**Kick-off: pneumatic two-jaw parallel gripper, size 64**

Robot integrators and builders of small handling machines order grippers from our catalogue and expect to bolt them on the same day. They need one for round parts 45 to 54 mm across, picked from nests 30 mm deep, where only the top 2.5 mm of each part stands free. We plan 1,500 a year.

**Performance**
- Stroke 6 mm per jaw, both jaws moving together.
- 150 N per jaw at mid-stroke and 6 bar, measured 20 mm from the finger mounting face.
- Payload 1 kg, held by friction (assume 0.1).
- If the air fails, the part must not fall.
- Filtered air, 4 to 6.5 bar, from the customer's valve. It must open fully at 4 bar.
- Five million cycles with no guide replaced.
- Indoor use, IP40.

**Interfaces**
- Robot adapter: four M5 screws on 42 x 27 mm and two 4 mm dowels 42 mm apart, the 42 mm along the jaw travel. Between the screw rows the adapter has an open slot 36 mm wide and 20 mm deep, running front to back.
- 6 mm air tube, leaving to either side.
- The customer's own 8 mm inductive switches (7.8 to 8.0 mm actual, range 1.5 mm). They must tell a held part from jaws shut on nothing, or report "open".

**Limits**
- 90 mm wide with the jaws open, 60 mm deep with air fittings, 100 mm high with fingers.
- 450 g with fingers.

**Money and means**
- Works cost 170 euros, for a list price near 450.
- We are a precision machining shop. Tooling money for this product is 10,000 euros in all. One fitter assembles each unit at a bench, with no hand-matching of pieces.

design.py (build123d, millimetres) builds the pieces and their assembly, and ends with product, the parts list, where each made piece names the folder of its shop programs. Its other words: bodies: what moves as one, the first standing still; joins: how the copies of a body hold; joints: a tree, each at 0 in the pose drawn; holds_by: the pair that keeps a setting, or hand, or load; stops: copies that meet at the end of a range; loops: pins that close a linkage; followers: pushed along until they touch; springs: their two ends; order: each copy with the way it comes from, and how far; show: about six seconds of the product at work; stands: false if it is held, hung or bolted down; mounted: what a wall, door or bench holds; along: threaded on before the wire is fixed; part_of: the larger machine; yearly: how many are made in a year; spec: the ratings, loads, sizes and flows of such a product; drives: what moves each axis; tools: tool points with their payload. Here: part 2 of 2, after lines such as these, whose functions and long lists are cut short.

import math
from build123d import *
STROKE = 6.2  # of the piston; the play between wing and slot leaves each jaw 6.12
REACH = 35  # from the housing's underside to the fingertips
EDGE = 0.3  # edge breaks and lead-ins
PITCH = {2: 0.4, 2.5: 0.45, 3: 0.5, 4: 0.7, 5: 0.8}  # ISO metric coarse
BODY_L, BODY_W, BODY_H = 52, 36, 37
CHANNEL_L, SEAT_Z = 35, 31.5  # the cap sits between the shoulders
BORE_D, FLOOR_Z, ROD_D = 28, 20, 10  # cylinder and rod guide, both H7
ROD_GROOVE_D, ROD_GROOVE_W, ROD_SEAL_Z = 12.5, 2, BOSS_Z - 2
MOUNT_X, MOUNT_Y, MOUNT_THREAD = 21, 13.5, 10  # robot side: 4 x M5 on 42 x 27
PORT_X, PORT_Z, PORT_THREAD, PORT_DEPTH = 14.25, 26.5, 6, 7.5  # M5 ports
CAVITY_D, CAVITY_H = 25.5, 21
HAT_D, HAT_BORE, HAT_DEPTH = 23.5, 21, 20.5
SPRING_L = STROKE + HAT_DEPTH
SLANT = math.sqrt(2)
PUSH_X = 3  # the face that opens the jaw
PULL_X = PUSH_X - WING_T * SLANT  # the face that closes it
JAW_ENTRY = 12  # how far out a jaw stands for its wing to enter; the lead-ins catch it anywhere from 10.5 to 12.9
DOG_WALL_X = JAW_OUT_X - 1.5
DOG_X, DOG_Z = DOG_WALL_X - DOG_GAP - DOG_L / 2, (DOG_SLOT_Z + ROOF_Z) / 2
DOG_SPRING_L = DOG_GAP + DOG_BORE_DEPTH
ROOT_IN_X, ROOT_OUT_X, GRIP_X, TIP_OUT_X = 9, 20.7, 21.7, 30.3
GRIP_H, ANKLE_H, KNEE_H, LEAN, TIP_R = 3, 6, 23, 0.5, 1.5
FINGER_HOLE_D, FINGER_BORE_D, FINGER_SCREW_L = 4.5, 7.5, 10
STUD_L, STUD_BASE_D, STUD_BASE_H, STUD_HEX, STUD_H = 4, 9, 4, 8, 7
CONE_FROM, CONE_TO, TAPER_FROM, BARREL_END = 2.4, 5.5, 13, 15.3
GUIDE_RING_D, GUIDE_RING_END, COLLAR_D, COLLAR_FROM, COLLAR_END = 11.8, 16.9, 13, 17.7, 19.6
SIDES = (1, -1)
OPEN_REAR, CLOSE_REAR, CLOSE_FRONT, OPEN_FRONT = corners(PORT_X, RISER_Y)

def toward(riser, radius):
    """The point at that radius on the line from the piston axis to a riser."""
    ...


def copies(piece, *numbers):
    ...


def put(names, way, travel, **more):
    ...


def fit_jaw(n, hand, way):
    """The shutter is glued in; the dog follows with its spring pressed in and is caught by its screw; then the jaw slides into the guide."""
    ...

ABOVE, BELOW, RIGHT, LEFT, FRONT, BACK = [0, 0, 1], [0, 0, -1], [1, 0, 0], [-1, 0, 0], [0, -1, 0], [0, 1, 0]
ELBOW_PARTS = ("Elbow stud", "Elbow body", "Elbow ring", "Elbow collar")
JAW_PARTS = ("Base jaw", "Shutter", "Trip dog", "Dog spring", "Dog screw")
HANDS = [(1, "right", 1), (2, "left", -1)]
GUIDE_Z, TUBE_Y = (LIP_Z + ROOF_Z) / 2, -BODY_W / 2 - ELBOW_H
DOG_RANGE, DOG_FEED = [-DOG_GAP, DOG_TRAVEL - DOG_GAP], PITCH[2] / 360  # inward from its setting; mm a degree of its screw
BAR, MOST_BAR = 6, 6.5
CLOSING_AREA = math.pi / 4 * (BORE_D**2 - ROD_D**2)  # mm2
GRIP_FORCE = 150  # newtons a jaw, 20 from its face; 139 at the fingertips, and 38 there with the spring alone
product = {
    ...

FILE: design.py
    "joints": [
        {"name": "piston", "type": "slide", "on": "housing", "moves": "piston", "at": [0, 0, REACH + ROD_SEAL_Z], "axis": BELOW, "range": [0, STROKE]},
        {"name": "right jaw", "type": "slide", "on": "housing", "moves": "right jaw", "at": [MOUNT_X, 0, REACH + GUIDE_Z], "axis": RIGHT, "range": [0, STROKE]},
        {"name": "left jaw", "type": "slide", "on": "housing", "moves": "left jaw", "at": [-MOUNT_X, 0, REACH + GUIDE_Z], "axis": LEFT, "range": [0, STROKE]},
        *[{"name": f"{hand} dog", "type": "slide", "on": f"{hand} jaw", "moves": f"{hand} dog", "at": [side * DOG_X, 0, REACH + DOG_Z],
           "axis": [-side, 0, 0], "range": DOG_RANGE} for _, hand, side in HANDS],
        *[{"name": f"{hand} dog screw", "type": "screw", "on": f"{hand} dog", "moves": f"{hand} dog screw", "at": [side * DOG_X, 0, REACH + DOG_Z],
           "axis": [side, 0, 0], "pitch": PITCH[2], "range": [round(end / DOG_FEED) for end in DOG_RANGE]} for _, hand, side in HANDS],
        # Either elbow turns all round while the other points away, and stays by the friction of its own seal; its collar is pressed to free the tube
        *[{"name": f"{hand} elbow", "type": "hinge", "on": "housing", "moves": f"{hand} elbow", "at": [side * PORT_X, -BODY_W / 2 - STUD_H, REACH + PORT_Z],
           "axis": FRONT, "holds_by": [f"Elbow stud-{n}", f"Elbow body-{n}"]} for n, hand, side in HANDS],
        *[{"name": f"{hand} collar", "type": "slide", "on": f"{hand} elbow", "moves": f"{hand} collar", "at": [side * (PORT_X + BARREL_END), TUBE_Y, REACH + PORT_Z],
           "axis": [-side, 0, 0], "range": [0, round(COLLAR_FROM - GUIDE_RING_END, 1)]} for _, hand, side in HANDS],
    ],
    "loops": [{"between": [name, "piston"], "type": "slot", "at": [side * ((PUSH_X + PULL_X) / 2 + GUIDE_Z), 0, REACH + GUIDE_Z], "axis": BACK,
               "along": [side / SLANT, 0, 1 / SLANT]} for name, side in zip(("right jaw", "left jaw"), SIDES)],
    # Its spring pushes each dog inward until the screw's head sits on the jaw
    "followers": [{"joint": f"{hand} dog", "between": [f"Dog screw-{n}", f"Base jaw-{n}"], "toward": 1} for n, hand, _ in HANDS],
    "stops": [{"joint": "piston", "at": 0, "between": ["Piston-1", "Spring cap-1"]}, {"joint": "piston", "at": STROKE, "between": ["Piston-1", "Housing-1"]}],
    "springs": [{"copy": "Closing spring-1", "from": ["housing", [0, 0, REACH + FLOOR_Z]], "to": ["piston", [0, 0, REACH + FLOOR_Z + SPRING_L]]},
                *[{"copy": f"Dog spring-{n}", "from": [f"{hand} jaw", [side * DOG_WALL_X, 0, REACH + DOG_Z]],
                   "to": [f"{hand} dog", [side * (DOG_WALL_X - DOG_SPRING_L), 0, REACH + DOG_Z]]} for n, hand, side in HANDS]],
    # The cylinder is the housing's own bore. These are the closing forces of the air alone; opening gives 369 N less the spring
    "drives": [{"joint": "piston", "by": ["Housing-1", "Piston-1"], "rated": round(CLOSING_AREA * BAR / 10), "peak": round(CLOSING_AREA * MOST_BAR / 10),
                "speed": 120, "brake": False}],
    "tools": [{"on": "Finger-1", "at": [GRIP_X, 0, GRIP_H / 2], "payload_kg": 1}],  # the work hangs midway between both fingertips
    "order": [
        {"put": ["Housing-1"]},
        put(["Rod seal-1"], ABOVE, 25),
        *fit_jaw(1, "right", RIGHT),
        *fit_jaw(2, "left", LEFT),
        # The jaws stand out only until the wings enter them; the wedge then draws them in as it rises
        put(["Wedge hook-1"], BELOW, 52, aside={f"{piece}-{n}": [side * JAW_ENTRY, 0, 0] for n, _, side in HANDS for piece in JAW_PARTS}),
        put(["Closing spring-1"], ABOVE, 32),
        {"group": "sealed piston", "steps": [{"put": ["Piston-1"]}, put(["Piston seal-1"], BELOW, 8), put(["Screw seal-1"], BELOW, 25)]},
        put(["@sealed piston"], ABOVE, 26),
        put(["Piston screw-1"], ABOVE, 20),  # 6 N m, while a press holds the piston down; undone, it lets the spring relax first
        put(copies("Cap sleeve", 1, 2), ABOVE, 26),
        put(copies("Passage seal", 1, 2, 3), ABOVE, 26),
        {"group": "sealed cap", "steps": [{"put": ["Spring cap-1"]}, put(["Cap seal-1"], BELOW, 5)]},
        put(["@sealed cap"], ABOVE, 26),
        put(copies("Cap screw", 1, 2, 3, 4), ABOVE, 34),  # 1.3 N m
        put(["Port plug-1"], BACK, 8),
        put(copies("Port plug", 2, 3), ABOVE, 8),
        put(["Cover sheet-1"], BELOW, 6),
        put(copies("Cover screw", 1, 2, 3, 4), BELOW, 8),  # 0.3 N m
        put(["Purge plug-1"], BACK, 8),
        put(["Purge plug-2"], FRONT, 8),
        put(["Label-1"], FRONT, 5),
        *[put([name], RIGHT, 12) for name in ("Clamp saddle-1", "Clamp yoke-1")],
        put(copies("Clamp screw", 1, 4), RIGHT, 18),  # 0.1 N m over the drag of the patch
        *[put([name], LEFT, 12) for name in ("Clamp saddle-2", "Clamp yoke-2")],
        put(copies("Clamp screw", 2, 3), LEFT, 18),
        *[put([f"{piece}-{n}" for piece in ELBOW_PARTS], FRONT, 8) for n in (1, 2)],  # 1.5 N m
        put(copies("Finger sleeve", 1, 2, 3, 4), BELOW, 6),
        put(copies("Finger", 1, 2), BELOW, 6),
        put(copies("Finger screw", 1, 3), BELOW, 45),  # 2.1 N m
        # The outer screws are set in from the side, above the leg; a straight driver reaches them through the leg, 2.1 N m
        *[{"put": copies("Finger screw", 2 * n), "path": [[0, 0, -FINGER_SCREW_L - EDGE], [side * 15, 0, 0]]} for n, side in zip((1, 2), SIDES)],
    ],
    "show": [{"move": {"piston": travel}, "seconds": seconds}
             for travel, seconds in ((STROKE, 1.2), (STROKE / 3, 0.8), (STROKE / 3, 0.8), (STROKE, 0.8), (0, 0.8), (STROKE, 0.8), (0, 0.8))],
    "stands": False,  # it is bolted to a wrist by its shoulders
    "mounted": ["Housing-1"],
    "part_of": "handling robot",
    "spec": {
        "grams": 380,  # an estimate: 350 for the gripper and up to 15 for each finger
        "size": [74, None, 90],
        "ip": 40,
        "mates": [["Housing-1", "M5"], ["Housing-1", f"holes {2 * MOUNT_X}"]],
        "work": [{"drive": "piston", "by": "fluid", "out": name, "travel": STROKE, "newtons": GRIP_FORCE, "rated": round(CLOSING_AREA * BAR / 10)}
                 for name in ("right jaw", "left jaw")],
        "loads": [*[{"on": f"Finger-{n}", "newtons": GRIP_FORCE, "way": [side, 0, 0], "at": [side * GRIP_X, 0, GRIP_H / 2]} for n, side in zip((1, 2), SIDES)],
                  {"in": "Housing-1", "bar": MOST_BAR}, {"in": "Spring cap-1", "bar": MOST_BAR}],
        # Each passage ends in its chamber, and the air leaves by the way it came
        "flows": [{"of": "air", "bar": BAR, "in": [side * (PORT_X + BARREL_END), TUBE_Y, REACH + PORT_Z], "out": room, "bore": 1}
                  for side, room in ((1, [*toward(OPEN_FRONT, (HAT_D + CAVITY_D) / 4), REACH + SEAT_Z + 4]), (-1, [-HAT_D / 2, 0, REACH + FLOOR_Z + STROKE / 2]))],
    },
}
